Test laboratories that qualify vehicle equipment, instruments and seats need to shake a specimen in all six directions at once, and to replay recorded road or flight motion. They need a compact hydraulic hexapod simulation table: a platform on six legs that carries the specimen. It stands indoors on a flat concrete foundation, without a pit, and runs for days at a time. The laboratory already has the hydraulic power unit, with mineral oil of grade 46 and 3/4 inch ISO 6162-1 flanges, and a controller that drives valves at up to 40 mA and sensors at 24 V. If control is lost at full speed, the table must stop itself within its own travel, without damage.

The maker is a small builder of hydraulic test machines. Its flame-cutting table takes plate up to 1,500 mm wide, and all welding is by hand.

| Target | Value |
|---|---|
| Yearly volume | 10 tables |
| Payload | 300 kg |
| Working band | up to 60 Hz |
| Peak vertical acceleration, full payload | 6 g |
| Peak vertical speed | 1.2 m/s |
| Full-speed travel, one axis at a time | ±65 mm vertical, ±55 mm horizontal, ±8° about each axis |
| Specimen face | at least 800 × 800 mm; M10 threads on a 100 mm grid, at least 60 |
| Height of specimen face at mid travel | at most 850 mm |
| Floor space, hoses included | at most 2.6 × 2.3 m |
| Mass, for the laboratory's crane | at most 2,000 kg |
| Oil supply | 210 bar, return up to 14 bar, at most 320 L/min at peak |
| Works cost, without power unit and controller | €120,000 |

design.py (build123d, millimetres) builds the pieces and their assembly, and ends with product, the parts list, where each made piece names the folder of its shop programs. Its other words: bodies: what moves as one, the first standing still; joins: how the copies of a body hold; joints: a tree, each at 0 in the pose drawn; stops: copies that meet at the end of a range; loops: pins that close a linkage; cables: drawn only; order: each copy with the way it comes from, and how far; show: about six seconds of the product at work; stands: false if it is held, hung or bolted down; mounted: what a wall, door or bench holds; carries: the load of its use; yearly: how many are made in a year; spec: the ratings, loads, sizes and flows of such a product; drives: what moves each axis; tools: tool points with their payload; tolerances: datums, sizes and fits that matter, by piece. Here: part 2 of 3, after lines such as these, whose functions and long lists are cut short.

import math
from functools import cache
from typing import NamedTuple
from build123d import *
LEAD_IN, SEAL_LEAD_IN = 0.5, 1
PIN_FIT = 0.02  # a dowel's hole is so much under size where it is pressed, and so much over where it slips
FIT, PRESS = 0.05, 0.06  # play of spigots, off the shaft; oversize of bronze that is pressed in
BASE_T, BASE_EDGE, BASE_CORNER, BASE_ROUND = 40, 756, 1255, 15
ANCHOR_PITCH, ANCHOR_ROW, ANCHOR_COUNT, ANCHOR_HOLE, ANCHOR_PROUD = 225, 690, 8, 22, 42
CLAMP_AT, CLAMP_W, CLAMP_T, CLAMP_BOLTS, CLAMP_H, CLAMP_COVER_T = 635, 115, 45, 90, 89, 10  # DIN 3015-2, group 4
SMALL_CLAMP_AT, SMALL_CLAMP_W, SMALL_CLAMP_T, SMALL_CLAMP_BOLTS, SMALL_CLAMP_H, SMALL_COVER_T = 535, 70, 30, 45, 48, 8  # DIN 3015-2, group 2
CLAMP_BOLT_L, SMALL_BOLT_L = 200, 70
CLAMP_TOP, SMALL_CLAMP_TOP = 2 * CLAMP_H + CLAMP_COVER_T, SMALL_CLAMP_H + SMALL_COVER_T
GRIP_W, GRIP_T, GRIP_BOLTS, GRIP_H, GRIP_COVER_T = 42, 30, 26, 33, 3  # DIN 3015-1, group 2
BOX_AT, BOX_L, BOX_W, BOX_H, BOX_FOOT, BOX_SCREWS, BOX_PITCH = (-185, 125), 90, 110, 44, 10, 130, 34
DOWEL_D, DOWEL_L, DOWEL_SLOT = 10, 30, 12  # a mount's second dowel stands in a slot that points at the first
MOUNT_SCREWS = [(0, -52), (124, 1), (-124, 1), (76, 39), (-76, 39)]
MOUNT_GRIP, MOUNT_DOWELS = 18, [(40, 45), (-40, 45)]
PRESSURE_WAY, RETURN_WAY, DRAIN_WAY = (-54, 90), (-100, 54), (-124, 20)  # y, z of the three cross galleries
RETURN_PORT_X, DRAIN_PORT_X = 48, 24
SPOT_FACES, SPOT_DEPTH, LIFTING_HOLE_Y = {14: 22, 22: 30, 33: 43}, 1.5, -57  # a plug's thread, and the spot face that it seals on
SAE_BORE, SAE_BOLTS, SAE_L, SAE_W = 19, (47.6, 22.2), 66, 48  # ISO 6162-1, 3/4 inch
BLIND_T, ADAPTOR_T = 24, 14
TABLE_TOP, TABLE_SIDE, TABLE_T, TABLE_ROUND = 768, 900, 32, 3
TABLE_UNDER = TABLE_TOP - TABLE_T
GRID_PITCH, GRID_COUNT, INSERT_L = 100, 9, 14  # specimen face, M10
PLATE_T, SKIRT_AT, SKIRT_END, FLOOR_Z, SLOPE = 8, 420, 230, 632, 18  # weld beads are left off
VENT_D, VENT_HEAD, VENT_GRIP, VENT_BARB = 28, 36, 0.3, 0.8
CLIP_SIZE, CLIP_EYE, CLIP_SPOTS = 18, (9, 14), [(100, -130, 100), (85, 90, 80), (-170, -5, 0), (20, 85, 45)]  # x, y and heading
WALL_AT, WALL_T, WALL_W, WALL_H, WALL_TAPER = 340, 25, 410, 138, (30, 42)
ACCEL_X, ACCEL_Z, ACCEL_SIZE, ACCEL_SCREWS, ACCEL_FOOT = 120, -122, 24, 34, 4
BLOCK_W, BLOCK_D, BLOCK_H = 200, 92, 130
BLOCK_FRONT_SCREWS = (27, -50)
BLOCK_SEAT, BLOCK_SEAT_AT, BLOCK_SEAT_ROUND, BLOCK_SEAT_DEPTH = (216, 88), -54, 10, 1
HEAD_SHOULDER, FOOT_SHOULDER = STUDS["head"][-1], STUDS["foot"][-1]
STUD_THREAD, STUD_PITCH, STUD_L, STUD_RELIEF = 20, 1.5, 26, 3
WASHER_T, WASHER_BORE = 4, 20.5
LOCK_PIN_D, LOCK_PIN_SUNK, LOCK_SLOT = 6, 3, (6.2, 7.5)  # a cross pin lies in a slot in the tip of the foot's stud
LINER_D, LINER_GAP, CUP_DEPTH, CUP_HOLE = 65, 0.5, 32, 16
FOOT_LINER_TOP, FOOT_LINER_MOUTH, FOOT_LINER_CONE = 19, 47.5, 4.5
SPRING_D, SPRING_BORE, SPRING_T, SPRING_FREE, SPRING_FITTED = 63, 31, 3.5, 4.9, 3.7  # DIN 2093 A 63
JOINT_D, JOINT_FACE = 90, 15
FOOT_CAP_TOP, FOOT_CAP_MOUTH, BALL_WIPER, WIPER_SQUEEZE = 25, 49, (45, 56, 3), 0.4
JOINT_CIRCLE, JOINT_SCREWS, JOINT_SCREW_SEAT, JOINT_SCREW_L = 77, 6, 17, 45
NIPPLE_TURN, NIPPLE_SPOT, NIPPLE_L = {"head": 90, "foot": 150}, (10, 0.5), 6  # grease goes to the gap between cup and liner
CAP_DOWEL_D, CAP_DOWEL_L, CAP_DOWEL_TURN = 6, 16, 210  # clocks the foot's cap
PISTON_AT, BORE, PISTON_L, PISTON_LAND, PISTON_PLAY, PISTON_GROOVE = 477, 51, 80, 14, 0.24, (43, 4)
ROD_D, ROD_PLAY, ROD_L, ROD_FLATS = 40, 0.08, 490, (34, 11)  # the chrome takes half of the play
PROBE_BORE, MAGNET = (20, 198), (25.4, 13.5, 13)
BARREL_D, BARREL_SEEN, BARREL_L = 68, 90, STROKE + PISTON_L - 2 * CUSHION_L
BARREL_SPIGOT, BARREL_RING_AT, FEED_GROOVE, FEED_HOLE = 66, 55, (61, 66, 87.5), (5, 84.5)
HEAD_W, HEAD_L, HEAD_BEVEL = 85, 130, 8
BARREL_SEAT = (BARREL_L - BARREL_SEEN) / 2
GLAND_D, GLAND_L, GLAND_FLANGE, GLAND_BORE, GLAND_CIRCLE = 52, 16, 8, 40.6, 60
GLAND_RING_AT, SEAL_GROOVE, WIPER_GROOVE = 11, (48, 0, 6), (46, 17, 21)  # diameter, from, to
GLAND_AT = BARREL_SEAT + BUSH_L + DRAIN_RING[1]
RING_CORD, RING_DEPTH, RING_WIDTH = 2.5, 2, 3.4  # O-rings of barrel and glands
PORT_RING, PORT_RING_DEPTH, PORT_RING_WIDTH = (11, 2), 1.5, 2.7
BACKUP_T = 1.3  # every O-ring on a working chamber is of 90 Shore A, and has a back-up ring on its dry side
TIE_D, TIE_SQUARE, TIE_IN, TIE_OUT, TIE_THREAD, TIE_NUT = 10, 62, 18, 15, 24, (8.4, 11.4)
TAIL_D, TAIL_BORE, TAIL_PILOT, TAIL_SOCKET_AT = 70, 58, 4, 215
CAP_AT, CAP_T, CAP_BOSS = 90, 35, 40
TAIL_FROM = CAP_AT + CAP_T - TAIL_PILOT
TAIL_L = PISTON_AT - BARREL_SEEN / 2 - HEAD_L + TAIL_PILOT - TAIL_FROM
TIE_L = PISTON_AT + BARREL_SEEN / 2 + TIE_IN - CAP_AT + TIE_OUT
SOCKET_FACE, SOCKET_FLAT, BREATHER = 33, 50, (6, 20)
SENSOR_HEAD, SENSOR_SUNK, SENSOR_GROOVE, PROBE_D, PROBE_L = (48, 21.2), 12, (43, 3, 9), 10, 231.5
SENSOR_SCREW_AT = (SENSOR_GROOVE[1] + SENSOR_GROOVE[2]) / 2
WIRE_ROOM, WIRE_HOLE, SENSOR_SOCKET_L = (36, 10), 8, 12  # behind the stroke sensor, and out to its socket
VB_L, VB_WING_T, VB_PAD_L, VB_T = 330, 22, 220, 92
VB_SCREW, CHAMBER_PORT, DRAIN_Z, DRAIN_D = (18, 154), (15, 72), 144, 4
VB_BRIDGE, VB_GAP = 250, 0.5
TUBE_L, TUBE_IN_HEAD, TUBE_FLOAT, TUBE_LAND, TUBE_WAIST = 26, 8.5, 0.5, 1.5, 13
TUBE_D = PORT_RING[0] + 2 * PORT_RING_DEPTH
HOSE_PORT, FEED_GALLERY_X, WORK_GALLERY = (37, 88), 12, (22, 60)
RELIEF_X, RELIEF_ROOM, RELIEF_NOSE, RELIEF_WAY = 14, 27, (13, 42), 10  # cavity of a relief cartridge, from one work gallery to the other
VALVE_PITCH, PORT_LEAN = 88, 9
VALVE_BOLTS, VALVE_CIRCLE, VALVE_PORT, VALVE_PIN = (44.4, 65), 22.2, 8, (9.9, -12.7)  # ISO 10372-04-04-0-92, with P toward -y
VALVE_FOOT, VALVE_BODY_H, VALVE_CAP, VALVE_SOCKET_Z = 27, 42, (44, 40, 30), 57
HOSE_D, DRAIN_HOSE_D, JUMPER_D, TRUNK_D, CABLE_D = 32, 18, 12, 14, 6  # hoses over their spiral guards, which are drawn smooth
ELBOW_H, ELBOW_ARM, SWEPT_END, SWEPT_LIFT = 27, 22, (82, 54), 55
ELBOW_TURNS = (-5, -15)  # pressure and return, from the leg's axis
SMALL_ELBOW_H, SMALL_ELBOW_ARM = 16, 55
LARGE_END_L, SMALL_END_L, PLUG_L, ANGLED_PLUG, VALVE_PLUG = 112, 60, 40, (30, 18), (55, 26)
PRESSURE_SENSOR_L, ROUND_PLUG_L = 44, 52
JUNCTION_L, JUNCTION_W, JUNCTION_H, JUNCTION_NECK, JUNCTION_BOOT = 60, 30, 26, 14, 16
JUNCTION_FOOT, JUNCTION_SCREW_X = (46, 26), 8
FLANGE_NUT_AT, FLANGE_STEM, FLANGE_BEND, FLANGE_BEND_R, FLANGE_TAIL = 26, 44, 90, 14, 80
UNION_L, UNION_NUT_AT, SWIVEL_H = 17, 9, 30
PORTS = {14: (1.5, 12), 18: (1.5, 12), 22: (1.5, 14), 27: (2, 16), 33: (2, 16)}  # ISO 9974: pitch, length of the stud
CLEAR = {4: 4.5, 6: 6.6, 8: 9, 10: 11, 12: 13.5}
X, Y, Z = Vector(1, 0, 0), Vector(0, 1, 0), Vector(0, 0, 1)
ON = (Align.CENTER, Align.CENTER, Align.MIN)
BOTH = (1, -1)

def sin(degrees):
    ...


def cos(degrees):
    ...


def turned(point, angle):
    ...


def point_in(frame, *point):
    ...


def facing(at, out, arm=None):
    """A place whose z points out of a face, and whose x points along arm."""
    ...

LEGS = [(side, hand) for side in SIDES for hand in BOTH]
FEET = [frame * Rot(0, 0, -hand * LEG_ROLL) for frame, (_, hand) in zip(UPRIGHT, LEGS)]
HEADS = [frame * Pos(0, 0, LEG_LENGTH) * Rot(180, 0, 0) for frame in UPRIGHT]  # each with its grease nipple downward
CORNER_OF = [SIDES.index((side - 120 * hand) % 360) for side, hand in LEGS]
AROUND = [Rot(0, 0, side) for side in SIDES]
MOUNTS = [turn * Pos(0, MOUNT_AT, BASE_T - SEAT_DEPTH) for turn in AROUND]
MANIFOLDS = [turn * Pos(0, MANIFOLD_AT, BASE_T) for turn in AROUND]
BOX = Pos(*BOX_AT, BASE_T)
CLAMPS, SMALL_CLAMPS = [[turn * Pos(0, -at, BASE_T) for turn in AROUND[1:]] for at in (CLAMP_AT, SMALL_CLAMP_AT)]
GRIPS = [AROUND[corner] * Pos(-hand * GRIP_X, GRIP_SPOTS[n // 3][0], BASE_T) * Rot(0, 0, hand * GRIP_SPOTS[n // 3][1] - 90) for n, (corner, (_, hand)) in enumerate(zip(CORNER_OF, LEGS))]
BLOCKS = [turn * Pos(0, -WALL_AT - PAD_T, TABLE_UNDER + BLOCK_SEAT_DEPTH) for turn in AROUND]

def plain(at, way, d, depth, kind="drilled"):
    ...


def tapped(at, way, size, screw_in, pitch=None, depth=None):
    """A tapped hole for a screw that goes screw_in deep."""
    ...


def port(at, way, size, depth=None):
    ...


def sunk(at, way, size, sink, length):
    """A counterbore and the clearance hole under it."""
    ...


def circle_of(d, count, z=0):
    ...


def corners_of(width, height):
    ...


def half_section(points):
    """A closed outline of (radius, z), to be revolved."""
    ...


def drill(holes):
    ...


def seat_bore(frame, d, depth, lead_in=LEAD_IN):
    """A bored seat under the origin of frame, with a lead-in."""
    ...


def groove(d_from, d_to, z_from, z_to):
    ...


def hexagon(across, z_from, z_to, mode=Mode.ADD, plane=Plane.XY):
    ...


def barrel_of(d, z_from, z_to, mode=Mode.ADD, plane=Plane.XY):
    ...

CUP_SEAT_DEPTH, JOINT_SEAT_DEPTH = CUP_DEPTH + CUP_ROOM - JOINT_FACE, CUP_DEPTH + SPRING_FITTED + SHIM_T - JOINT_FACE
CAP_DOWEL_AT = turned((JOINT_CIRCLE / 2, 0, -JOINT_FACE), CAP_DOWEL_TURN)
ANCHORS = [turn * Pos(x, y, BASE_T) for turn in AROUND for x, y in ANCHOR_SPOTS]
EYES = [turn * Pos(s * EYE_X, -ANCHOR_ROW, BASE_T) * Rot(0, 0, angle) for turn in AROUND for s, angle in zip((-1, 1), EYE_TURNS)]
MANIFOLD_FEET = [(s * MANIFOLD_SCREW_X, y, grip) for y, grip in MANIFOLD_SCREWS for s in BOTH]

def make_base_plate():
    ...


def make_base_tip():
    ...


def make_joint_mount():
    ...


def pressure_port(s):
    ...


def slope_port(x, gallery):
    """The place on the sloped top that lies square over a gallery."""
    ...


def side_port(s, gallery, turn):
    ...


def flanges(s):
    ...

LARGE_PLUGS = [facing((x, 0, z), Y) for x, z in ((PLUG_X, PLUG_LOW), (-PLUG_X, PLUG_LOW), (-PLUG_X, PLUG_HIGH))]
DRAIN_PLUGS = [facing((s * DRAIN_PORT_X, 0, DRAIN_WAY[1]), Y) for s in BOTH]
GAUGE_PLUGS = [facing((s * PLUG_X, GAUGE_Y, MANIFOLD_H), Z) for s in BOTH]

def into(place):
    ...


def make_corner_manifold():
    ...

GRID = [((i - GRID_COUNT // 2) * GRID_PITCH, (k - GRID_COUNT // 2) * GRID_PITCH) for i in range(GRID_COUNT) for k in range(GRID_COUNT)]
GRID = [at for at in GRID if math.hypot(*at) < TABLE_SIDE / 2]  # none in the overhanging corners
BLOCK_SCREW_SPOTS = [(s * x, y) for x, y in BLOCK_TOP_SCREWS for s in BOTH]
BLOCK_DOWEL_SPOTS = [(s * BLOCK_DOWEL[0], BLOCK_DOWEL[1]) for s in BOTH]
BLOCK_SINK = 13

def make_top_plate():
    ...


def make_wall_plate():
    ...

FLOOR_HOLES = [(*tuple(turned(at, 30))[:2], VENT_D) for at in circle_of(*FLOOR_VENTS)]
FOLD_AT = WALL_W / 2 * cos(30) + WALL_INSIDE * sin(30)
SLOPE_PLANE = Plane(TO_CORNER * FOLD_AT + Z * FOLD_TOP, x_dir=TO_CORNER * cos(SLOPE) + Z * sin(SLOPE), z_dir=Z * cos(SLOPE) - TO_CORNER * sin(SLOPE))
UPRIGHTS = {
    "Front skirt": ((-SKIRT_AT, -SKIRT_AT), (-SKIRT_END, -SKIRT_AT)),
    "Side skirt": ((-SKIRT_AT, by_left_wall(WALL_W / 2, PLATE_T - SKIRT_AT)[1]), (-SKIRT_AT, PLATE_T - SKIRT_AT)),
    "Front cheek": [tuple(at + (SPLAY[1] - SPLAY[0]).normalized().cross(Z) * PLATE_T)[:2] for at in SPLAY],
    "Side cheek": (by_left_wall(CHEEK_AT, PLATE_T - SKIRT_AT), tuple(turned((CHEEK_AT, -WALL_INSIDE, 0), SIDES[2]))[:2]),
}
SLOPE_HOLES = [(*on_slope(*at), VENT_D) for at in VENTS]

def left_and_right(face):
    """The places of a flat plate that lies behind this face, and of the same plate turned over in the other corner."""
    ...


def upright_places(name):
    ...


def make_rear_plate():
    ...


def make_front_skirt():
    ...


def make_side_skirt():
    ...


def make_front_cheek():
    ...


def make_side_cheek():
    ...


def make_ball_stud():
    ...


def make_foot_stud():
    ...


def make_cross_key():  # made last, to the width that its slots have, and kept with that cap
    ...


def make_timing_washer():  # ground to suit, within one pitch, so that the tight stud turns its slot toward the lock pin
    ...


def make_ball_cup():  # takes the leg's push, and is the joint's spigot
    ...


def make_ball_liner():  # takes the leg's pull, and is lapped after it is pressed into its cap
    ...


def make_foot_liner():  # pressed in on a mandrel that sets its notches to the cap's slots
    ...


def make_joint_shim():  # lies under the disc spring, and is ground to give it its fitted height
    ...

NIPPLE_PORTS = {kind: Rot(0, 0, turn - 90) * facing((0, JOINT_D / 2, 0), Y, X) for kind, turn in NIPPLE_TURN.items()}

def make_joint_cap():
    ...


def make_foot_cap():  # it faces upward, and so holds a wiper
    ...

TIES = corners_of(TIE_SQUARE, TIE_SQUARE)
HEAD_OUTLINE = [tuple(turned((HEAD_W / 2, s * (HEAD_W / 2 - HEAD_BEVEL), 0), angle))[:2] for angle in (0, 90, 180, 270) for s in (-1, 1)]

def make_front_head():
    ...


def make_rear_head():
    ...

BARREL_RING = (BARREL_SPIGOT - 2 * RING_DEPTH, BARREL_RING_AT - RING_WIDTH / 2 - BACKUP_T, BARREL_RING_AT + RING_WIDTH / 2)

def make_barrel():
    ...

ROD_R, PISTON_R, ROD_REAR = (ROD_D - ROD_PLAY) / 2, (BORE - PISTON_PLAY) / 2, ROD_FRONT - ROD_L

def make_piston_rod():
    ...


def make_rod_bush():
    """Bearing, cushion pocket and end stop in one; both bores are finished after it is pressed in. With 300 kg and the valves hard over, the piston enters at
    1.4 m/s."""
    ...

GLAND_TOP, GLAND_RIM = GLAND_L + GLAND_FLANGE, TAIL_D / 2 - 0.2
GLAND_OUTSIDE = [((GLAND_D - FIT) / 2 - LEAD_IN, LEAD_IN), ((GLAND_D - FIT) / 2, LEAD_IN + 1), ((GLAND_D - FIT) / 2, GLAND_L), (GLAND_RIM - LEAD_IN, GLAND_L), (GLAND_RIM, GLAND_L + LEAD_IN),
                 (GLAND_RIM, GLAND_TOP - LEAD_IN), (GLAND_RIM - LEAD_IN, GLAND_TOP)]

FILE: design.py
GLAND_INSIDE = [(SEAL_GROOVE[0] / 2 + LEAD_IN, LEAD_IN), (SEAL_GROOVE[0] / 2, 2 * LEAD_IN), (SEAL_GROOVE[0] / 2, SEAL_GROOVE[2]), (GLAND_BORE / 2, SEAL_GROOVE[2]), (GLAND_BORE / 2, GLAND_TOP)]
GLAND_RING = (GLAND_D - 2 * RING_DEPTH, GLAND_RING_AT - RING_WIDTH / 2, GLAND_RING_AT + RING_WIDTH / 2)
GLAND_SINK = 4.5


def gland_holes():
    return [h for at in circle_of(GLAND_CIRCLE, 4, GLAND_TOP) for h in sunk(at, -Z, 4, GLAND_SINK, GLAND_FLANGE + 1)]


def make_gland():
    with BuildPart() as gland:
        revolve(half_section(GLAND_OUTSIDE + GLAND_INSIDE[::-1]), Axis.Z)
        groove(GLAND_RING[0], GLAND_D + 1, *GLAND_RING[1:])
        groove(ROD_D, *WIPER_GROOVE)
        drill(gland_holes())
    return gland.part


TAIL_R, SOCKET_Z = (TAIL_D - 2 * FIT) / 2, TAIL_SOCKET_AT - TAIL_FROM


def tail_tube_holes():
    """Two screws for the junction; the breather lets out the air that the rod displaces."""
    return [tapped((s * JUNCTION_SCREW_X, -SOCKET_FACE, SOCKET_Z), Y, 4, 6) for s in BOTH] + [plain((0, -TAIL_D / 2, BREATHER[1]), Y, BREATHER[0], 8)]


def make_tail_tube():
    with BuildPart() as tube:
        barrel_of(2 * TAIL_R, 0, TAIL_L)
        chamfer(tube.edges().filter_by(GeomType.CIRCLE), LEAD_IN)
        barrel_of(TAIL_BORE, 0, TAIL_L, Mode.SUBTRACT)
        with Locations((0, -SOCKET_FACE, SOCKET_Z)):
            Box(TAIL_D, TAIL_D, SOCKET_FLAT, align=(Align.CENTER, Align.MAX, Align.CENTER), mode=Mode.SUBTRACT)
        drill(tail_tube_holes())
    return tube.part


BOSS_L, SENSOR_FLOOR = CAP_AT - FOOT_SHOULDER - WASHER_T, CAP_T - TAIL_PILOT - SENSOR_SUNK
CAP_THREAD = tapped((0, 0, -BOSS_L), Z, STUD_THREAD, BOSS_L + SENSOR_FLOOR - WIRE_ROOM[1] + 1, STUD_PITCH)
SENSOR_SCREW = tapped((-HEAD_W / 2, 0, SENSOR_FLOOR + SENSOR_SCREW_AT), X, 5, (HEAD_W - SENSOR_HEAD[0]) / 2 + 1)
LOCK_PIN_PORT = facing((CAP_BOSS / 2, 0, STUD_L - WASHER_T - BOSS_L - LOCK_PIN_SUNK), X)
LOCK_PIN_HOLE = plain(*into(LOCK_PIN_PORT), LOCK_PIN_D - PIN_FIT, CAP_BOSS + 1, "reamed")
SENSOR_PORT = facing((HEAD_W / 2, 0, SENSOR_FLOOR - WIRE_ROOM[1] / 2), X, Z)
WIRE_WAY = [tapped(*into(SENSOR_PORT), 12, 7, 1), plain(*into(SENSOR_PORT), WIRE_HOLE, (HEAD_W - WIRE_ROOM[0]) / 2 + 2)]


def tail_cap_holes():
    return [plain((*at, 0), Z, CLEAR[TIE_D], CAP_T + 1) for at in TIES] + [CAP_THREAD, LOCK_PIN_HOLE, SENSOR_SCREW, *WIRE_WAY]


def make_tail_cap():
    with BuildPart() as cap:
        with BuildSketch():
            Polygon(*HEAD_OUTLINE, align=None)
        extrude(amount=CAP_T)
        barrel_of(CAP_BOSS, -BOSS_L, 0)
        seat_bore(Pos(0, 0, CAP_T), TAIL_D, TAIL_PILOT)
        seat_bore(Pos(0, 0, CAP_T - TAIL_PILOT), SENSOR_HEAD[0], SENSOR_SUNK)
        barrel_of(WIRE_ROOM[0], SENSOR_FLOOR - WIRE_ROOM[1], SENSOR_FLOOR, Mode.SUBTRACT)
        drill(tail_cap_holes())
    return cap.part


def make_tie_rod():
    with BuildPart() as rod:
        barrel_of(TIE_D, 0, TIE_L)
        chamfer(rod.edges().filter_by(GeomType.CIRCLE), 1)
    return rod.part


# ================================================================ valve block; z points away from the cylinder, x toward the rod
def hose_port(end, s):
    """Return at the rod's end, pressure at the tail's; both open on both flanks."""
    return facing((end * HOSE_PORT[1], s * HEAD_W / 2, HOSE_PORT[0]), Y * s, -X)


def drain_port(end, s, arm=-1):
    return facing((end * DRAIN_Z, s * HEAD_W / 2, VB_WING_T / 2), Y * s, X * arm)


def feed_gallery(end):
    return facing((end * VB_PAD_L / 2, end * FEED_GALLERY_X, HOSE_PORT[0]), X * end, Z)


def work_gallery(end):
    return facing((end * VB_PAD_L / 2, -end * WORK_GALLERY[0], WORK_GALLERY[1]), X * end, Z)


def relief_port(end):
    """Its cartridge takes oil at the nose from the far work gallery, and lets it out at the side into the near one."""
    return facing((end * RELIEF_X, end * HEAD_W / 2, WORK_GALLERY[1]), Y * end, X)


CHAMBER_SPOTS = [(end * CHAMBER_PORT[1], -end * CHAMBER_PORT[0]) for end in BOTH]
DRAIN_SPOTS = [(end * DRAIN_Z, 0) for end in BOTH]
TUBE_IN_BLOCK = TUBE_L + TUBE_FLOAT - TUBE_IN_HEAD
VB_SCREW_SPOTS = corners_of(2 * VB_SCREW[1], 2 * VB_SCREW[0])
VALVES = [facing((end * VALVE_PITCH / 2, 0, VB_T), Z, -Y) for end in BOTH]


def valve_block_holes():
    """Four galleries join the two valves in parallel: pressure, return, and one to each end of the cylinder."""
    holes = [plain((*at, 0), Z, PORT_RING[0] + 2 * PORT_RING[1], PORT_RING_DEPTH, "flat") for at in DRAIN_SPOTS]
    holes += [plain((*at, 0), Z, DRAIN_D, VB_WING_T / 2) for at in DRAIN_SPOTS] + [plain((*at, 0), Z, VALVE_PORT, WORK_GALLERY[1]) for at in CHAMBER_SPOTS]
    holes += [plain((*at, 0), Z, CLEAR[8], VB_WING_T + 1) for at in VB_SCREW_SPOTS]
    holes += [tapped(point_in(valve, x, y, 0), -Z, 8, 13) for valve in VALVES for x, y in corners_of(*VALVE_BOLTS)]
    holes += [plain(point_in(valve, *VALVE_PIN, 0), -Z, 3.5, 3) for valve in VALVES]  # the valve's pin keeps it from going on reversed
    for end in BOTH:
        holes += [port(*into(feed_gallery(end)), 18, round((VB_PAD_L + VALVE_PITCH - VALVE_CIRCLE) / 2) + 3), port(*into(work_gallery(end)), 18, (VB_PAD_L + VALVE_PITCH) / 2 + 3)]
        cavity = into(relief_port(end))
        holes += [port(*cavity, 18, RELIEF_ROOM), plain(*cavity, *RELIEF_NOSE, "reamed"), plain(*cavity, RELIEF_WAY, HEAD_W // 2 + WORK_GALLERY[0] - 2)]
        for s in BOTH:
            holes += [port(*into(hose_port(end, s)), 22)._replace(kind="flat"), plain(*into(hose_port(end, s)), 14, HEAD_W / 2 + 1)]
            holes += [port(*into(drain_port(end, s)), 14), plain(*into(drain_port(end, s)), DRAIN_D + 2, HEAD_W / 2 + 1)]
            lean = Vector(0, s * sin(PORT_LEAN), -cos(PORT_LEAN))
            holes += [plain(((end * VALVE_PITCH + s * VALVE_CIRCLE) / 2, 0, VB_T), lean, VALVE_PORT, VB_T - HOSE_PORT[0])]
            holes += [plain((end * VALVE_PITCH / 2, s * VALVE_CIRCLE / 2, VB_T), lean, VALVE_PORT, VB_T - WORK_GALLERY[1] + 2)]
    return holes


def make_valve_block():
    with BuildPart() as block:
        Box(VB_L, HEAD_W, VB_WING_T, align=ON)
        Box(VB_PAD_L, HEAD_W, VB_T, align=ON)
        Box(VB_BRIDGE, HEAD_W, VB_GAP, align=ON, mode=Mode.SUBTRACT)
        for at in CHAMBER_SPOTS:
            seat_bore(facing((*at, VB_GAP), -Z), TUBE_D, TUBE_IN_BLOCK - VB_GAP, SEAL_LEAD_IN)
        drill(valve_block_holes())
    return block.part


TUBE_GROOVE = (TUBE_L / 2 - TUBE_LAND - PORT_RING_WIDTH - BACKUP_T, TUBE_L / 2 - TUBE_LAND)
TUBE_GROOVES = [(PORT_RING[0], s * TUBE_GROOVE[0], s * TUBE_GROOVE[1]) for s in BOTH] + [(TUBE_WAIST, TUBE_LAND - TUBE_GROOVE[0], TUBE_GROOVE[0] - TUBE_LAND)]


def make_transfer_tube():  # its waist lets it lean
    with BuildPart() as tube:
        Cylinder((TUBE_D - FIT) / 2, TUBE_L)
        chamfer(tube.edges().filter_by(GeomType.CIRCLE), LEAD_IN)
        for root, z_from, z_to in TUBE_GROOVES:
            groove(root, TUBE_D, z_from, z_to)
        Hole(VALVE_PORT / 2)
    return tube.part


# ================================================================ bought parts; a fitting stands on z = 0 with its stud below
SCREW_HEADS = {4: (7, 3), 6: (10, 5), 8: (13, 6), 10: (16, 8), 12: (18, 10)}


def arm_at(height):
    return Plane((0, 0, height), x_dir=Y, z_dir=X)


@cache
def make_cap_screw(d, length):
    head, key = SCREW_HEADS[d]
    with BuildPart() as screw:
        revolve(half_section([(0, -length), (d / 2 - 0.5, -length), (d / 2, 0.5 - length), (d / 2, 0), (head / 2, 0), (head / 2, 0.9 * d), (head / 2 - 0.1 * d, d), (0, d)]), Axis.Z)
        hexagon(key, 0.45 * d, d, Mode.SUBTRACT)
    return screw.part


def make_clamp_bolt():
    with BuildPart() as bolt:
        barrel_of(10, -SMALL_BOLT_L, 0)
        hexagon(16, 0, 6.4)
    return bolt.part


def make_tie_nut():
    with BuildPart() as nut:
        hexagon(16, 0, TIE_NUT[0])
        barrel_of(15, 0, TIE_NUT[1])
        barrel_of(TIE_D, 0, TIE_NUT[1], Mode.SUBTRACT)
    return nut.part


def make_set_screw(d, length, key):
    with BuildPart() as screw:
        barrel_of(d, -length, 0)
        chamfer(screw.edges().sort_by(Axis.Z)[0], 0.12 * d)
        hexagon(key, -0.6 * d, 0, Mode.SUBTRACT)
    return screw.part


def make_grease_nipple():  # DIN 3405 A
    with BuildPart() as nipple:
        barrel_of(6, -NIPPLE_L, 0)
        hexagon(7, 0, 3)
        barrel_of(4, 2, 3, Mode.SUBTRACT)
    return nipple.part


@cache
def make_dowel(d, length):
    with BuildPart() as dowel:
        barrel_of(d, 0, length)
        chamfer(dowel.edges().filter_by(GeomType.CIRCLE), d / 10)
    return dowel.part


def make_disc_spring():  # at its fitted height
    inner, outer = SPRING_BORE / 2, SPRING_D / 2
    with BuildPart() as spring:
        revolve(half_section([(outer, 0), (outer, SPRING_T), (inner, SPRING_FITTED), (inner, SPRING_FITTED - SPRING_T)]), Axis.Z)
    return spring.part


def make_anchor():  # the length in the foundation is left off
    with BuildPart() as anchor:
        barrel_of(20, -BASE_T, ANCHOR_PROUD)
        chamfer(anchor.edges().sort_by(Axis.Z)[-1], 1.5)
        barrel_of(37, 0, 3)
        hexagon(30, 3, 21)
    return anchor.part


def make_lifting_eye():  # DIN 580 M20
    with BuildPart() as eye:
        revolve(half_section([(0, -30), (10, -30), (10, 0), (20, 0), (20, 8), (14, 14), (0, 14)]), Axis.Z)
        with Locations(Pos(0, 0, 37) * Rot(90, 90, 0)):
            Torus(28, 8)
    return eye.part


def make_table_insert():
    with BuildPart() as insert:
        barrel_of(14, -INSERT_L, 0)
        barrel_of(10, -INSERT_L, 0, Mode.SUBTRACT)
    return insert.part


def make_vent_plug(plate):
    r, behind = VENT_D / 2, -plate - 0.2
    with BuildPart() as plug:
        barb = [(0, behind - 4), (r - 1, behind - 4), (r + VENT_BARB, behind), (r + VENT_GRIP, behind)]
        revolve(half_section([*barb, (r + VENT_GRIP, 0), (VENT_HEAD / 2, 0), (VENT_HEAD / 2, 2), (r - 2, 4), (0, 4)]), Axis.Z)
    return plug.part


def make_cable_clip():
    eye, height = CLIP_EYE
    with BuildPart() as clip:
        Box(CLIP_SIZE, CLIP_SIZE, 3, align=ON)
        Box(6, eye + 3, height + eye / 2 + 1.5, align=ON)
        barrel_of(eye, -CLIP_SIZE, CLIP_SIZE, Mode.SUBTRACT, arm_at(height))
    return clip.part


def make_o_ring(bore, cord):
    with BuildPart() as ring:
        Torus((bore + cord) / 2, cord / 2)
    return ring.part


def make_ring(inside, outside, length):
    with BuildPart() as ring:
        barrel_of(outside, 0, length)
        barrel_of(inside, 0, length, Mode.SUBTRACT)
    return ring.part


@cache
def make_port_plug(size, head, height, key):  # DIN 908
    with BuildPart() as plug:
        barrel_of(size, -PORTS[size][1], 0)
        barrel_of(head, 0, height)
        chamfer(plug.edges().sort_by(Axis.Z)[-1], 1)
        hexagon(key, -4, height, Mode.SUBTRACT)
    return plug.part


def make_relief_valve():
    nose, depth = RELIEF_NOSE
    plug = make_port_plug(18, 23, 6, 8)
    with BuildPart() as valve:
        add(plug)
        revolve(half_section([(0, 2 - depth), (nose / 2 - 1, 2 - depth), ((nose - FIT) / 2, 3 - depth), ((nose - FIT) / 2, 2 - RELIEF_ROOM), (7, 3 - RELIEF_ROOM), (7, -6), (0, -6)]), Axis.Z)
        barrel_of(8, -depth, -RELIEF_ROOM, Mode.SUBTRACT)
    return valve.part


def make_large_hose_end():
    with BuildPart() as end:
        revolve(half_section([(7, -16), (13.5, -16), (13.5, 0), (17, 0), (18, 2), (18, 26), (12, 26), (12, 70), (14, 72), (14, LARGE_END_L), (7, LARGE_END_L)]), Axis.Z)
        hexagon(36, 26, 36)
        hexagon(30, 40, 58)
        barrel_of(27, 61, 67)
        barrel_of(14, 0, LARGE_END_L, Mode.SUBTRACT)
    return end.part


def make_small_hose_end():
    with BuildPart() as end:
        barrel_of(14, -12, 30)
        hexagon(19, 0, 8)
        hexagon(17, 12, 25)
        barrel_of(17, 28, SMALL_END_L)
        barrel_of(7, -12, SMALL_END_L, Mode.SUBTRACT)
    return end.part


def make_elbow():
    with BuildPart() as elbow:
        barrel_of(22, -14, ELBOW_H)
        hexagon(27, 0, 8)
        with Locations((0, 0, ELBOW_H)):
            Box(26, 26, 26)
        chamfer(elbow.edges().filter_by(Axis.Y).group_by(Axis.Z)[-1].sort_by(Axis.X)[0], 8)
        barrel_of(24, 0, ELBOW_ARM + 10, plane=arm_at(ELBOW_H))
        barrel_of(13, -14, ELBOW_H + 4, Mode.SUBTRACT)
        barrel_of(12, 0, ELBOW_ARM + 10, Mode.SUBTRACT, arm_at(ELBOW_H))
    return elbow.part


def make_swept_hose_end():
    reach, height = SWEPT_END
    bend = 28
    with BuildPart() as end:
        with BuildSketch(Plane.XY.offset(height - bend)):
            Circle(8.5)
            Circle(6, mode=Mode.SUBTRACT)
        revolve(axis=Axis((bend, 0, height - bend), Y), revolution_arc=90)
        hexagon(30, 0, 20)
        barrel_of(20, 20, height - bend)
        barrel_of(20, bend, 36, plane=arm_at(height))
        barrel_of(28, 36, reach, plane=arm_at(height))
        barrel_of(24, 0, 10, Mode.SUBTRACT)
        barrel_of(12, 0, height - bend, Mode.SUBTRACT)
        barrel_of(12, bend, reach, Mode.SUBTRACT, arm_at(height))
    return end.part


def make_small_elbow():
    with BuildPart() as elbow:
        barrel_of(14, -12, SMALL_ELBOW_H)
        barrel_of(19, 0, 5)
        with Locations((0, 0, SMALL_ELBOW_H)):
            Box(16, 16, 16)
        barrel_of(12, 0, 30, plane=arm_at(SMALL_ELBOW_H))
        hexagon(17, 12, 25, plane=arm_at(SMALL_ELBOW_H))
        barrel_of(17, 28, SMALL_ELBOW_ARM, plane=arm_at(SMALL_ELBOW_H))
        barrel_of(7, -12, SMALL_ELBOW_H + 3, Mode.SUBTRACT)
        barrel_of(6, 0, SMALL_ELBOW_ARM, Mode.SUBTRACT, arm_at(SMALL_ELBOW_H))
    return elbow.part


def make_drain_union():
    with BuildPart() as union:
        barrel_of(14, -12, UNION_L)
        hexagon(19, 0, 7)
        barrel_of(7, -12, UNION_L, Mode.SUBTRACT)
    return union.part


def make_swivel_elbow():  # on the union's cone: only its nut is turned
    with BuildPart() as elbow:
        hexagon(17, UNION_NUT_AT, UNION_L + 4)
        barrel_of(11, UNION_L, SWIVEL_H)
        with Locations((0, 0, SWIVEL_H)):
            Box(14, 14, 14)
        barrel_of(12, 0, 20, plane=arm_at(SWIVEL_H))
        barrel_of(17, 20, SMALL_ELBOW_ARM, plane=arm_at(SWIVEL_H))
        barrel_of(14, 0, UNION_L, Mode.SUBTRACT)
        barrel_of(7, 0, SWIVEL_H + 3, Mode.SUBTRACT)
        barrel_of(6, 0, SMALL_ELBOW_ARM, Mode.SUBTRACT, arm_at(SWIVEL_H))
    return elbow.part


def flange_outline():
    with BuildSketch() as outline:
        RectangleRounded(SAE_L, SAE_BOLTS[1] + 18, 8.9)
        Circle(SAE_W / 2)
        with Locations(*corners_of(*SAE_BOLTS)):
            Circle(10.5 / 2, mode=Mode.SUBTRACT)
    return outline.sketch


def make_blind_flange():
    with BuildPart() as flange:
        extrude(flange_outline(), BLIND_T)
    return flange.part


ADAPTOR_L = FLANGE_STEM - 4


def make_flange_adaptor():  # it is screwed down before the hose comes, so that a straight driver reaches all four screws
    with BuildPart() as adaptor:
        extrude(flange_outline(), ADAPTOR_T)
        barrel_of(30, 0, ADAPTOR_L)
        barrel_of(16, 0, ADAPTOR_L, Mode.SUBTRACT)
    return adaptor.part


FLANGE_EXIT = Pos(FLANGE_BEND_R, 0, FLANGE_STEM) * Rot(0, FLANGE_BEND, 0) * Pos(-FLANGE_BEND_R, 0, 0)


def make_flange_hose_end():
    with BuildPart() as end:
        with BuildSketch(Plane.XY.offset(FLANGE_STEM)):
            Circle(12)
            Circle(9, mode=Mode.SUBTRACT)
        revolve(axis=Axis((FLANGE_BEND_R, 0, FLANGE_STEM), Y), revolution_arc=FLANGE_BEND)
        hexagon(36, FLANGE_NUT_AT, FLANGE_STEM)
        barrel_of(25, 0, 20, plane=Plane(FLANGE_EXIT))
        barrel_of(HOSE_D + 1, 20, FLANGE_TAIL, plane=Plane(FLANGE_EXIT))
        barrel_of(30, 0, ADAPTOR_L, Mode.SUBTRACT)
        barrel_of(18, 0, FLANGE_STEM, Mode.SUBTRACT)
        barrel_of(18, 0, FLANGE_TAIL, Mode.SUBTRACT, Plane(FLANGE_EXIT))
    return end.part


def clamp_plate(length, width, bolts, screw, height):
    with BuildPart() as plate:
        Box(length, width, height, align=ON)
        drill([plain((0, s * bolts / 2, 0), Z, CLEAR[screw], height + 1) for s in BOTH])
    return plate.part


HOSE_CLAMP, DRAIN_CLAMP, TRUNK_CLAMP = (CLAMP_T, CLAMP_W, CLAMP_BOLTS, 12), (SMALL_CLAMP_T, SMALL_CLAMP_W, SMALL_CLAMP_BOLTS, 10), (GRIP_T, GRIP_W, GRIP_BOLTS, 6)


def make_clamp_half(size, height, bore):  # to DIN 3015
    blank = clamp_plate(*size, height / 2)
    with BuildPart() as clamp:
        add(blank)
        chamfer(clamp.edges().filter_by(GeomType.LINE).filter_by(Axis.Z, reverse=True), 1.2)
        barrel_of(bore, -CLAMP_T, CLAMP_T, Mode.SUBTRACT, arm_at(height / 2))
    return clamp.part


def make_clamp_cover(size, thickness):
    return clamp_plate(*size, thickness)


VALVE_SOCKET = facing((0, -VALVE_CAP[1] / 2 - 2, VALVE_SOCKET_Z), -Y, Z)


def make_servo_valve():
    with BuildPart() as valve:
        with BuildSketch():
            RectangleRounded(62, 80, 7)
        extrude(amount=VALVE_FOOT)
        Box(70, 46, VALVE_BODY_H, align=ON)
        with Locations((0, 0, VALVE_BODY_H / 2)):  # end caps of the spool
            Box(92, 42, 36)
        chamfer(valve.edges().filter_by(Axis.X).filter_by(lambda e: abs(e.center().X) > 38), 3)
        for s in BOTH:
            cap = Plane((s * 46, 0, VALVE_BODY_H / 2), z_dir=X * s)
            barrel_of(17, -1.5, 0, Mode.SUBTRACT, cap)
            hexagon(10, -1.5, 2, plane=cap)
        with BuildSketch(Plane.XY.offset(VALVE_BODY_H)):  # torque motor
            RectangleRounded(*VALVE_CAP[:2], 6)
        extrude(amount=VALVE_CAP[2])
        chamfer(valve.edges().group_by(Axis.Z)[-1], 2)
        barrel_of(22.2, -3, 8, plane=Plane(VALVE_SOCKET))
        barrel_of(2.4, -2.3, 0, plane=Plane((*VALVE_PIN, 0)))
        drill([plain((x, y, 0), Z, 8.5, VALVE_FOOT + 1) for x, y in corners_of(*VALVE_BOLTS)])
        drill([plain(at, Z, VALVE_PORT, 12) for at in circle_of(VALVE_CIRCLE, 4)])
    return valve.part


def make_valve_plug():
    reach, height = VALVE_PLUG
    with BuildPart() as plug:
        barrel_of(27, 0, 14)
        barrel_of(21, 14, height + 11)
        chamfer(plug.edges().sort_by(Axis.Z)[-1], 3)
        barrel_of(16, 0, 36, plane=arm_at(height))
        barrel_of(11, 36, reach, plane=arm_at(height))
        barrel_of(22.2, 0, 8, Mode.SUBTRACT)
    return plug.part


def make_straight_plug():
    with BuildPart() as plug:
        revolve(half_section([(0, -7), (6, -7), (6, 0), (7.5, 0), (7.5, 24), (4.5, 32), (4.5, PLUG_L), (0, PLUG_L)]), Axis.Z)
    return plug.part


def make_angled_plug():
    reach, height = ANGLED_PLUG
    with BuildPart() as plug:
        barrel_of(12, -7, 0)
        barrel_of(15, 0, height + 7)
        barrel_of(10, 0, reach, plane=arm_at(height))
    return plug.part


def make_sensor_socket():  # the stroke sensor's wires end in a keyed contact carrier, which snaps into it from behind
    with BuildPart() as socket:
        barrel_of(12, -7, 0)
        hexagon(17, 0, SENSOR_SOCKET_L)
        barrel_of(12, SENSOR_SOCKET_L - 9, SENSOR_SOCKET_L, Mode.SUBTRACT)
    return socket.part


def make_pressure_sensor():
    with BuildPart() as sensor:
        barrel_of(18, -12, 0)
        hexagon(24, 0, 10)
        barrel_of(22, 10, PRESSURE_SENSOR_L)
        barrel_of(12, PRESSURE_SENSOR_L - 9, PRESSURE_SENSOR_L, Mode.SUBTRACT)
    return sensor.part


JUNCTION_MIDDLE = JUNCTION_NECK + JUNCTION_H / 2
JUNCTION_SOCKETS = [Pos(s * JUNCTION_L / 4, 0, JUNCTION_NECK + JUNCTION_H) for s in BOTH]


def make_harness_junction():
    """The stroke sensor's cable is moulded into a flank, the other sensors' into the front boot; the trunk leaves at the rear."""
    with BuildPart() as junction:
        with BuildSketch(Plane.XY.offset(JUNCTION_NECK)):
            RectangleRounded(JUNCTION_L, JUNCTION_W, 6)
        extrude(amount=JUNCTION_H)
        Box(*JUNCTION_FOOT, JUNCTION_NECK, align=ON)
        barrel_of(22, -JUNCTION_L / 2 - JUNCTION_BOOT, JUNCTION_L / 2 + JUNCTION_BOOT, plane=arm_at(JUNCTION_MIDDLE))
        drill([plain(at.position, -Z, 16, 9, "flat") for at in JUNCTION_SOCKETS])
        drill([plain((0, s * JUNCTION_SCREW_X, 0), Z, CLEAR[4], JUNCTION_NECK + JUNCTION_H + 1) for s in BOTH])
    return junction.part


@cache
def make_round_plug(d, body):
    with BuildPart() as plug:
        revolve(half_section([(0, -7), (d / 2, -7), (d / 2, 0), (body / 2, 0), (body / 2, 16), (body / 2 - 2, 17), (body / 2 - 2, 38), (d / 2 - 2, 44), (d / 2 - 2, ROUND_PLUG_L), (0, ROUND_PLUG_L)]), Axis.Z)
    return plug.part

def make_stroke_sensor():  # the in-cylinder type, which sits in a bore of 48 and is held by a set screw
    with BuildPart() as sensor:
        barrel_of(SENSOR_HEAD[0] - FIT, 0, SENSOR_HEAD[1])
        groove(SENSOR_GROOVE[0], SENSOR_HEAD[0], *SENSOR_GROOVE[1:])
        barrel_of(PROBE_D, 0, SENSOR_HEAD[1] + PROBE_L)
    return sensor.part


ACCEL_SOCKET = Pos(0, 0, ACCEL_SIZE)


def make_accelerometer():  # its two screws set its axes square to the platform
    with BuildPart() as sensor:
        Box(ACCEL_SIZE, ACCEL_SIZE, ACCEL_SIZE, align=ON)
        Box(ACCEL_SCREWS + 10, ACCEL_SIZE, ACCEL_FOOT, align=ON)
        drill([plain((s * ACCEL_SCREWS / 2, 0, 0), Z, CLEAR[4], ACCEL_FOOT + 1) for s in BOTH])
        barrel_of(12, -9, 0, Mode.SUBTRACT, Plane(ACCEL_SOCKET))
    return sensor.part


BOX_SOCKETS = [facing((s * BOX_L / 2, row * BOX_PITCH, BOX_H / 2), X * s) for s, row in ((1, 0), (-1, 0), (-1, 1), (1, -1), (-1, -1), (1, 1))]  # legs 1 to 6


def make_signal_box():
    with BuildPart() as box:
        with BuildSketch():
            RectangleRounded(BOX_L, BOX_W, 6)
        extrude(amount=BOX_H)
        with BuildSketch():
            RectangleRounded(BOX_L / 2, BOX_SCREWS + 20, 6)
        extrude(amount=BOX_FOOT)
        with Locations((0, 0, BOX_H)):  # socket for the controller's cable
            Box(43, 93, 18, align=ON)
            Box(35, 85, 18, align=ON, mode=Mode.SUBTRACT)
        drill([plain(*into(at), 23, 9, "flat") for at in BOX_SOCKETS])
        drill([plain((0, s * BOX_SCREWS / 2, 0), Z, CLEAR[6], BOX_FOOT + 1) for s in BOTH])
    return box.part


# ================================================================ places
def each(frames, *places):
    return [frame * place for frame in frames for place in places]


def up(z):
    return Pos(0, 0, z)


def handed(frames, places):
    """Places on each leg that depend on which flank faces outward."""
    return [frame * place for frame, (_, hand) in zip(frames, LEGS) for place in places(hand)]


FLIP = Rot(0, 180, 0)
JOINTS = FEET + HEADS
FRONT_HEADS = each(FEET, up(PISTON_AT + BARREL_SEEN / 2))
REAR_HEADS = each(FEET, up(PISTON_AT - BARREL_SEEN / 2) * FLIP)
CYLINDER_HEADS = FRONT_HEADS + REAR_HEADS
GLANDS = each(CYLINDER_HEADS, up(GLAND_AT))
PISTONS = each(FEET, up(PISTON_AT))
VALVE_BLOCKS = each(FEET, facing((0, -HEAD_W / 2, PISTON_AT), -Y, Z))
TUBES = each(VALVE_BLOCKS, *[Pos(*at, TUBE_L / 2 - TUBE_IN_HEAD) for at in CHAMBER_SPOTS])
JUNCTIONS = each(FEET, facing((0, -SOCKET_FACE, TAIL_SOCKET_AT), -Y, Z))
TAIL_CAPS = handed(FEET, lambda hand: [up(CAP_AT) * Rot(0, 0, 90 - 90 * hand)])  # each with its socket outward
WALLS = each(AROUND, facing((0, -WALL_AT, TABLE_UNDER), -Y, X))
ACCELEROMETERS = each(WALLS, facing((ACCEL_X, ACCEL_Z, -WALL_T), -Z, X))
SLOPES = left_and_right(SLOPE_PLANE)
FRONT_FLANKS = [(1, -1), (2, 1)]  # corner and flank: blanked, until the power unit is connected there
RING_FLANKS = [(0, 1), (2, -1), (0, -1), (1, 1)]  # the two ends of the right ring hoses, then of the left
BLIND_FLANGES = [MANIFOLDS[corner] * at for corner, s in FRONT_FLANKS for at in flanges(s)]
RING_FLANGES = [MANIFOLDS[corner] * at for corner, s in RING_FLANKS for at in flanges(s)]
RING_DRAINS = [MANIFOLDS[corner] * side_port(s, DRAIN_WAY, 180) for corner, s in RING_FLANKS]
LEG_MANIFOLDS = [MANIFOLDS[corner] for corner in CORNER_OF]
outer = lambda hand: -hand  # the valve block's flank that faces outward
elbows = lambda hand: [hose_port(end, outer(hand)) * Rot(0, 0, hand * turn) for end, turn in zip((-1, 1), ELBOW_TURNS)]

PLACES = {
    "Base plate": [Location()],
    "Base tip": [Location()],
    "Anchor stud": ANCHORS,
    "Lifting eye": EYES,
    "Joint mount": MOUNTS,
    "Mount dowel": each(MOUNTS, *[Pos(*at, -DOWEL_L / 2) for at in MOUNT_DOWELS]),
    "Mount screw": each(MOUNTS, *[Pos(*at, MOUNT_GRIP) for at in MOUNT_SCREWS]),
    "Corner manifold": MANIFOLDS,
    "Long manifold screw": each(MANIFOLDS, *[Pos(*at) for at in MANIFOLD_FEET[:2]]),
    "Short manifold screw": each(MANIFOLDS, *[Pos(*at) for at in MANIFOLD_FEET[2:]]),
    "Gallery plug": each(each(MANIFOLDS, *LARGE_PLUGS), up(-SPOT_DEPTH)),
    "Gauge plug": each(each(MANIFOLDS, *GAUGE_PLUGS), up(-SPOT_DEPTH)),
    "Drain plug": each(each(MANIFOLDS, *DRAIN_PLUGS), up(-SPOT_DEPTH)) + [MANIFOLDS[corner] * side_port(s, DRAIN_WAY, 0) for corner, s in FRONT_FLANKS],
    "Large hose end": handed(LEG_MANIFOLDS, lambda hand: [pressure_port(hand), slope_port(hand * RETURN_PORT_X, RETURN_WAY)]),
    "Small hose end": handed(LEG_MANIFOLDS, lambda hand: [slope_port(hand * DRAIN_PORT_X, DRAIN_WAY)]),
    "Blind flange": BLIND_FLANGES,
    "Flange hose end": [MANIFOLDS[corner] * side_port(s, gallery, 180) for corner, s in RING_FLANKS for gallery in (PRESSURE_WAY, RETURN_WAY)],
    "Flange adaptor": RING_FLANGES,
    "Blind flange screw": each(BLIND_FLANGES, *[Pos(*at, BLIND_T) for at in corners_of(*SAE_BOLTS)]),
    "Flange screw": each(RING_FLANGES, *[Pos(*at, ADAPTOR_T) for at in corners_of(*SAE_BOLTS)]),
    "Ring drain union": RING_DRAINS,
    "Ring drain elbow": RING_DRAINS,
    "Small hose clamp": each(SMALL_CLAMPS, up(0), up(SMALL_CLAMP_H) * FLIP),
    "Small clamp cover": each(SMALL_CLAMPS, up(SMALL_CLAMP_H)),
    "Small clamp bolt": each(SMALL_CLAMPS, *[Pos(0, s * SMALL_CLAMP_BOLTS / 2, SMALL_CLAMP_TOP) for s in BOTH]),
    "Large hose clamp": each(each(CLAMPS, up(0), up(CLAMP_H)), up(0), up(CLAMP_H) * FLIP),
    "Clamp cover": each(CLAMPS, up(2 * CLAMP_H)),
    "Clamp bolt": each(CLAMPS, *[Pos(0, s * CLAMP_BOLTS / 2, CLAMP_TOP) for s in BOTH]),
    "Trunk clamp": each(GRIPS, up(0), up(GRIP_H) * FLIP),
    "Trunk clamp cover": each(GRIPS, up(GRIP_H)),
    "Trunk clamp screw": each(GRIPS, *[Pos(0, s * GRIP_BOLTS / 2, GRIP_H + GRIP_COVER_T) for s in BOTH]),
    "Signal box": [BOX],
    "Box screw": each([BOX], *[Pos(0, s * BOX_SCREWS / 2, BOX_FOOT) for s in BOTH]),
    "Trunk plug": each([BOX], *BOX_SOCKETS),
    # ball joints: the six feet, then the six heads
    "Ball cup": each(JOINTS, FLIP),
    "Disc spring": each(JOINTS, up(-CUP_DEPTH - SPRING_FITTED)),
    "Joint shim": each(JOINTS, up(-JOINT_FACE - JOINT_SEAT_DEPTH)),
    "Joint screw": each(JOINTS, *[Pos(at) for at in circle_of(JOINT_CIRCLE, JOINT_SCREWS, JOINT_SCREW_SEAT)]),
    "Grease nipple": each(each(FEET, NIPPLE_PORTS["foot"]) + each(HEADS, NIPPLE_PORTS["head"]), up(-NIPPLE_SPOT[1])),
    "Ball stud": HEADS,
    "Ball liner": HEADS,
    "Joint cap": HEADS,
    "Foot stud": FEET,
    "Foot liner": FEET,
    "Ball wiper": each(FEET, up(FOOT_LINER_TOP)),
    "Foot cap": FEET,
    "Cap dowel": each(FEET, Pos(CAP_DOWEL_AT) * up(-CAP_DOWEL_L / 2)),
    "Cross key": each(FEET, facing((0, 0, 0), Y, X)),
    "Timing washer": each(FEET, up(FOOT_SHOULDER)),
    "Lock pin": each(TAIL_CAPS, LOCK_PIN_PORT * up(-CAP_BOSS)),
    # legs
    "Front head": FRONT_HEADS,
    "Rear head": REAR_HEADS,
    "Rod bush": each(CYLINDER_HEADS, up(BARREL_SEAT)),
    "Gland": GLANDS,
    "Gland O-ring": each(GLANDS, up(GLAND_RING_AT)),
    "Rod seal": each(GLANDS, up(SEAL_GROOVE[1] + 0.4)),
    "Rod wiper": each(GLANDS[:6], up(WIPER_GROOVE[1] + 0.1)),
    "Gland screw": each(GLANDS, *[Pos(at) for at in circle_of(GLAND_CIRCLE, 4, GLAND_TOP - GLAND_SINK)]),
    "Cylinder barrel": PISTONS,
    "Barrel O-ring": each(PISTONS, up(BARREL_RING_AT), up(-BARREL_RING_AT) * FLIP),
    "Barrel back-up ring": each(each(PISTONS, up(0), FLIP), up(BARREL_RING[1])),
    "Piston rod": PISTONS,
    "Piston seal": each(PISTONS, up(0.1 - PISTON_GROOVE[1] / 2)),
    "Position magnet": each(PISTONS, up(ROD_REAR + MAGNET[2]) * FLIP),
    "Tail tube": each(FEET, up(TAIL_FROM)),
    "Harness junction": JUNCTIONS,
    "Junction screw": each(JUNCTIONS, *[Pos(0, s * JUNCTION_SCREW_X, JUNCTION_NECK + JUNCTION_H) for s in BOTH]),
    "Junction plug": each(JUNCTIONS, *JUNCTION_SOCKETS),
    "Tail cap": TAIL_CAPS,
    "Stroke sensor": each(TAIL_CAPS, up(SENSOR_FLOOR)),
    "Sensor screw": each(TAIL_CAPS, facing((-SENSOR_GROOVE[0] / 2 - 20, 0, SENSOR_SCREW.at.Z), -X)),
    "Sensor socket": each(TAIL_CAPS, SENSOR_PORT),
    "Stroke plug": each(TAIL_CAPS, SENSOR_PORT * up(SENSOR_SOCKET_L)),
    "Tie rod": each(FEET, *[Pos(*at, CAP_AT - TIE_OUT) for at in TIES]),
    "Tie nut": each(FEET, *[Pos(*at, CAP_AT) * FLIP for at in TIES]),
    "Valve block": VALVE_BLOCKS,
    "Drain O-ring": each(VALVE_BLOCKS, *[Pos(*at, PORT_RING_DEPTH / 2) * FLIP for at in DRAIN_SPOTS]),
    "Transfer tube": TUBES,
    "Tube O-ring": each(each(TUBES, up(0), FLIP), up(TUBE_GROOVE[1] - PORT_RING_WIDTH / 2)),
    "Tube back-up ring": each(each(TUBES, up(0), FLIP), up(TUBE_GROOVE[0])),
    "Valve block screw": each(VALVE_BLOCKS, *[Pos(*at, VB_WING_T) for at in VB_SCREW_SPOTS]),
    "Feed plug": each(VALVE_BLOCKS, feed_gallery(1), feed_gallery(-1)),
    "Relief valve": each(VALVE_BLOCKS, relief_port(1), relief_port(-1)),
    "Flank plug": handed(VALVE_BLOCKS, lambda hand: [hose_port(end, -outer(hand)) for end in BOTH]),
    "Leak plug": handed(VALVE_BLOCKS, lambda hand: [drain_port(1, outer(hand))]),
    "Hose elbow": handed(VALVE_BLOCKS, elbows),
    "Swept hose end": handed(VALVE_BLOCKS, lambda hand: [elbow * facing((ELBOW_ARM, 0, ELBOW_H), X, (0, hand * sin(SWEPT_LIFT), cos(SWEPT_LIFT))) for elbow in elbows(hand)]),
    "Drain elbow": handed(VALVE_BLOCKS, lambda hand: [drain_port(-1, outer(hand)), drain_port(-1, -outer(hand), 1), drain_port(1, -outer(hand))]),
    "Pressure sensor": each(VALVE_BLOCKS, work_gallery(1), work_gallery(-1)),
    "Pressure plug": each(VALVE_BLOCKS, *[work_gallery(end) * up(PRESSURE_SENSOR_L) for end in BOTH]),
    "Servo valve": each(VALVE_BLOCKS, *VALVES),
    "Valve screw": each(each(VALVE_BLOCKS, *VALVES), *[Pos(*at, VALVE_FOOT) for at in corners_of(*VALVE_BOLTS)]),
    "Valve plug": each(each(VALVE_BLOCKS, *VALVES), VALVE_SOCKET),
    # platform
    "Top plate": [up(TABLE_TOP)],
    "Wall plate": WALLS,
    "Rear plate": [facing((0, FOLD_AT, TABLE_UNDER), -Y, X)],
    **{name: upright_places(name) for name in UPRIGHTS},
    "Floor plate": [up(FLOOR_Z)],
    "Slope plate": SLOPES,
    "Vent plug": [SLOPES[0] * Pos(x, y, 0) * FLIP for x, y, _ in SLOPE_HOLES] + [SLOPES[1] * Pos(x, y, PLATE_T) for x, y, _ in SLOPE_HOLES],
    "Floor plug": [Pos(x, y, FLOOR_Z) * FLIP for x, y, _ in FLOOR_HOLES],
    "Cable clip": [facing((x, y, FLOOR_Z), -Z, turned(X, heading)) for x, y, heading in CLIP_SPOTS],
    "Table insert": [Pos(x, y, TABLE_TOP) for x, y in GRID],
    "Joint block": BLOCKS,
    "Block dowel": each(BLOCKS, *[Pos(*at, -DOWEL_L / 2) for at in BLOCK_DOWEL_SPOTS]),
    "Block top screw": each(BLOCKS, *[Pos(*at, TABLE_T - BLOCK_SEAT_DEPTH - BLOCK_SINK) for at in BLOCK_SCREW_SPOTS]),
    "Block front screw": each(BLOCKS, *[facing((s * BLOCK_FRONT_SCREWS[0], BLOCK_SINK - BLOCK_D, BLOCK_FRONT_SCREWS[1]), -Y) for s in BOTH]),
    "Accelerometer": ACCELEROMETERS,
    "Accelerometer screw": each(ACCELEROMETERS, *[Pos(s * ACCEL_SCREWS / 2, 0, ACCEL_FOOT) for s in BOTH]),
    "Accelerometer plug": each(ACCELEROMETERS, ACCEL_SOCKET),
}


def placed(name, piece):
    return [at * piece for at in PLACES[name]]


if __name__ == "__main__":
    assembly = Compound(children=[
        *placed("Base plate", make_base_plate()),  # Base plate
        *placed("Base tip", make_base_tip()),  # Base tip
        *placed("Anchor stud", make_anchor()),  # Anchor stud
        *placed("Lifting eye", make_lifting_eye()),  # Lifting eye
        *placed("Joint mount", make_joint_mount()),  # Joint mount
        *placed("Mount dowel", make_dowel(DOWEL_D, DOWEL_L)),  # Mount dowel
        *placed("Mount screw", make_cap_screw(12, 40)),  # Mount screw
        *placed("Corner manifold", make_corner_manifold()),  # Corner manifold
        *placed("Long manifold screw", make_cap_screw(10, 150)),  # Long manifold screw
        *placed("Short manifold screw", make_cap_screw(10, 70)),  # Short manifold screw
        *placed("Gallery plug", make_port_plug(33, 39, 5, 17)),  # Gallery plug
        *placed("Gauge plug", make_port_plug(22, 27, 4, 10)),  # Gauge plug
        *placed("Drain plug", make_port_plug(14, 19, 3, 6)),  # Drain plug
        *placed("Large hose end", make_large_hose_end()),  # Large hose end
        *placed("Small hose end", make_small_hose_end()),  # Small hose end
        *placed("Blind flange", make_blind_flange()),  # Blind flange
        *placed("Blind flange screw", make_cap_screw(10, 40)),  # Blind flange screw
        *placed("Flange hose end", make_flange_hose_end()),  # Flange hose end
        *placed("Flange adaptor", make_flange_adaptor()),  # Flange adaptor
        *placed("Flange screw", make_cap_screw(10, 30)),  # Flange screw
        *placed("Ring drain union", make_drain_union()),  # Ring drain union
        *placed("Ring drain elbow", make_swivel_elbow()),  # Ring drain elbow
        *placed("Small hose clamp", make_clamp_half(DRAIN_CLAMP, SMALL_CLAMP_H, DRAIN_HOSE_D)),  # Small hose clamp
        *placed("Small clamp cover", make_clamp_cover(DRAIN_CLAMP, SMALL_COVER_T)),  # Small clamp cover
        *placed("Small clamp bolt", make_clamp_bolt()),  # Small clamp bolt
        *placed("Large hose clamp", make_clamp_half(HOSE_CLAMP, CLAMP_H, HOSE_D)),  # Large hose clamp
        *placed("Clamp cover", make_clamp_cover(HOSE_CLAMP, CLAMP_COVER_T)),  # Clamp cover
        *placed("Clamp bolt", make_cap_screw(12, CLAMP_BOLT_L)),  # Clamp bolt
        *placed("Trunk clamp", make_clamp_half(TRUNK_CLAMP, GRIP_H, TRUNK_D)),  # Trunk clamp
        *placed("Trunk clamp cover", make_clamp_cover(TRUNK_CLAMP, GRIP_COVER_T)),  # Trunk clamp cover
        *placed("Trunk clamp screw", make_cap_screw(6, 45)),  # Trunk clamp screw
        *placed("Signal box", make_signal_box()),  # Signal box
        *placed("Box screw", make_cap_screw(6, 20)),  # Box screw
        *placed("Trunk plug", make_round_plug(23, 28)),  # Trunk plug
        *placed("Ball cup", make_ball_cup()),  # Ball cup
        *placed("Disc spring", make_disc_spring()),  # Disc spring
        *placed("Ball liner", make_ball_liner()),  # Ball liner
        *placed("Ball stud", make_ball_stud()),  # Ball stud
        *placed("Joint shim", make_joint_shim()),  # Joint shim
        *placed("Joint cap", make_joint_cap()),  # Joint cap
        *placed("Joint screw", make_cap_screw(6, JOINT_SCREW_L)),  # Joint screw
        *placed("Foot stud", make_foot_stud()),  # Foot stud
        *placed("Foot liner", make_foot_liner()),  # Foot liner
        *placed("Ball wiper", make_ring(*BALL_WIPER)),  # Ball wiper
        *placed("Foot cap", make_foot_cap()),  # Foot cap
        *placed("Cap dowel", make_dowel(CAP_DOWEL_D, CAP_DOWEL_L)),  # Cap dowel
        *placed("Cross key", make_cross_key()),  # Cross key
        *placed("Lock pin", make_dowel(LOCK_PIN_D, CAP_BOSS)),  # Lock pin
        *placed("Grease nipple", make_grease_nipple()),  # Grease nipple
        *placed("Timing washer", make_timing_washer()),  # Timing washer
        *placed("Front head", make_front_head()),  # Front head
        *placed("Rear head", make_rear_head()),  # Rear head
        *placed("Rod bush", make_rod_bush()),  # Rod bush
        *placed("Gland", make_gland()),  # Gland
        *placed("Gland O-ring", make_o_ring(GLAND_RING[0], RING_CORD)),  # Gland O-ring
        *placed("Rod seal", make_ring(ROD_D - 1, SEAL_GROOVE[0], SEAL_GROOVE[2] - SEAL_GROOVE[1] - 0.4)),  # Rod seal
        *placed("Rod wiper", make_ring(ROD_D - 0.8, WIPER_GROOVE[0], WIPER_GROOVE[2] - WIPER_GROOVE[1] - 0.2)),  # Rod wiper
        *placed("Gland screw", make_cap_screw(4, 12)),  # Gland screw
        *placed("Cylinder barrel", make_barrel()),  # Cylinder barrel
        *placed("Barrel O-ring", make_o_ring(BARREL_RING[0], RING_CORD)),  # Barrel O-ring
        *placed("Barrel back-up ring", make_ring(BARREL_RING[0], BARREL_SPIGOT, BACKUP_T)),  # Barrel back-up ring
        *placed("Piston rod", make_piston_rod()),  # Piston rod
        *placed("Piston seal", make_ring(PISTON_GROOVE[0], BORE + 1, PISTON_GROOVE[1] - 0.2)),  # Piston seal
        *placed("Position magnet", make_ring(MAGNET[1], MAGNET[0], MAGNET[2])),  # Position magnet
        *placed("Tail tube", make_tail_tube()),  # Tail tube
        *placed("Harness junction", make_harness_junction()),  # Harness junction
        *placed("Junction screw", make_cap_screw(4, 45)),  # Junction screw
        *placed("Junction plug", make_round_plug(16, 21)),  # Junction plug
        *placed("Tail cap", make_tail_cap()),  # Tail cap
        *placed("Stroke sensor", make_stroke_sensor()),  # Stroke sensor
        *placed("Sensor screw", make_set_screw(5, 20, 2.5)),  # Sensor screw
        *placed("Sensor socket", make_sensor_socket()),  # Sensor socket
        *placed("Stroke plug", make_angled_plug()),  # Stroke plug
        *placed("Tie rod", make_tie_rod()),  # Tie rod
        *placed("Tie nut", make_tie_nut()),  # Tie nut
        *placed("Valve block", make_valve_block()),  # Valve block
        *placed("Drain O-ring", make_o_ring(*PORT_RING)),  # Drain O-ring
        *placed("Transfer tube", make_transfer_tube()),  # Transfer tube
        *placed("Tube O-ring", make_o_ring(*PORT_RING)),  # Tube O-ring
        *placed("Tube back-up ring", make_ring(PORT_RING[0], TUBE_D, BACKUP_T)),  # Tube back-up ring
        *placed("Valve block screw", make_cap_screw(8, 35)),  # Valve block screw
        *placed("Feed plug", make_port_plug(18, 23, 4, 8)),  # Feed plug
        *placed("Relief valve", make_relief_valve()),  # Relief valve
        *placed("Flank plug", make_port_plug(22, 27, 4, 10)),  # Flank plug
        *placed("Leak plug", make_port_plug(14, 19, 3, 6)),  # Leak plug
        *placed("Hose elbow", make_elbow()),  # Hose elbow
        *placed("Swept hose end", make_swept_hose_end()),  # Swept hose end
        *placed("Drain elbow", make_small_elbow()),  # Drain elbow
        *placed("Pressure sensor", make_pressure_sensor()),  # Pressure sensor
        *placed("Pressure plug", make_angled_plug()),  # Pressure plug
        *placed("Servo valve", make_servo_valve()),  # Servo valve
        *placed("Valve screw", make_cap_screw(8, 40)),  # Valve screw
        *placed("Valve plug", make_valve_plug()),  # Valve plug
        *placed("Top plate", make_top_plate()),  # Top plate
        *placed("Wall plate", make_wall_plate()),  # Wall plate
        *placed("Rear plate", make_rear_plate()),  # Rear plate
        *placed("Front skirt", make_front_skirt()),  # Front skirt
        *placed("Side skirt", make_side_skirt()),  # Side skirt
        *placed("Front cheek", make_front_cheek()),  # Front cheek
        *placed("Side cheek", make_side_cheek()),  # Side cheek
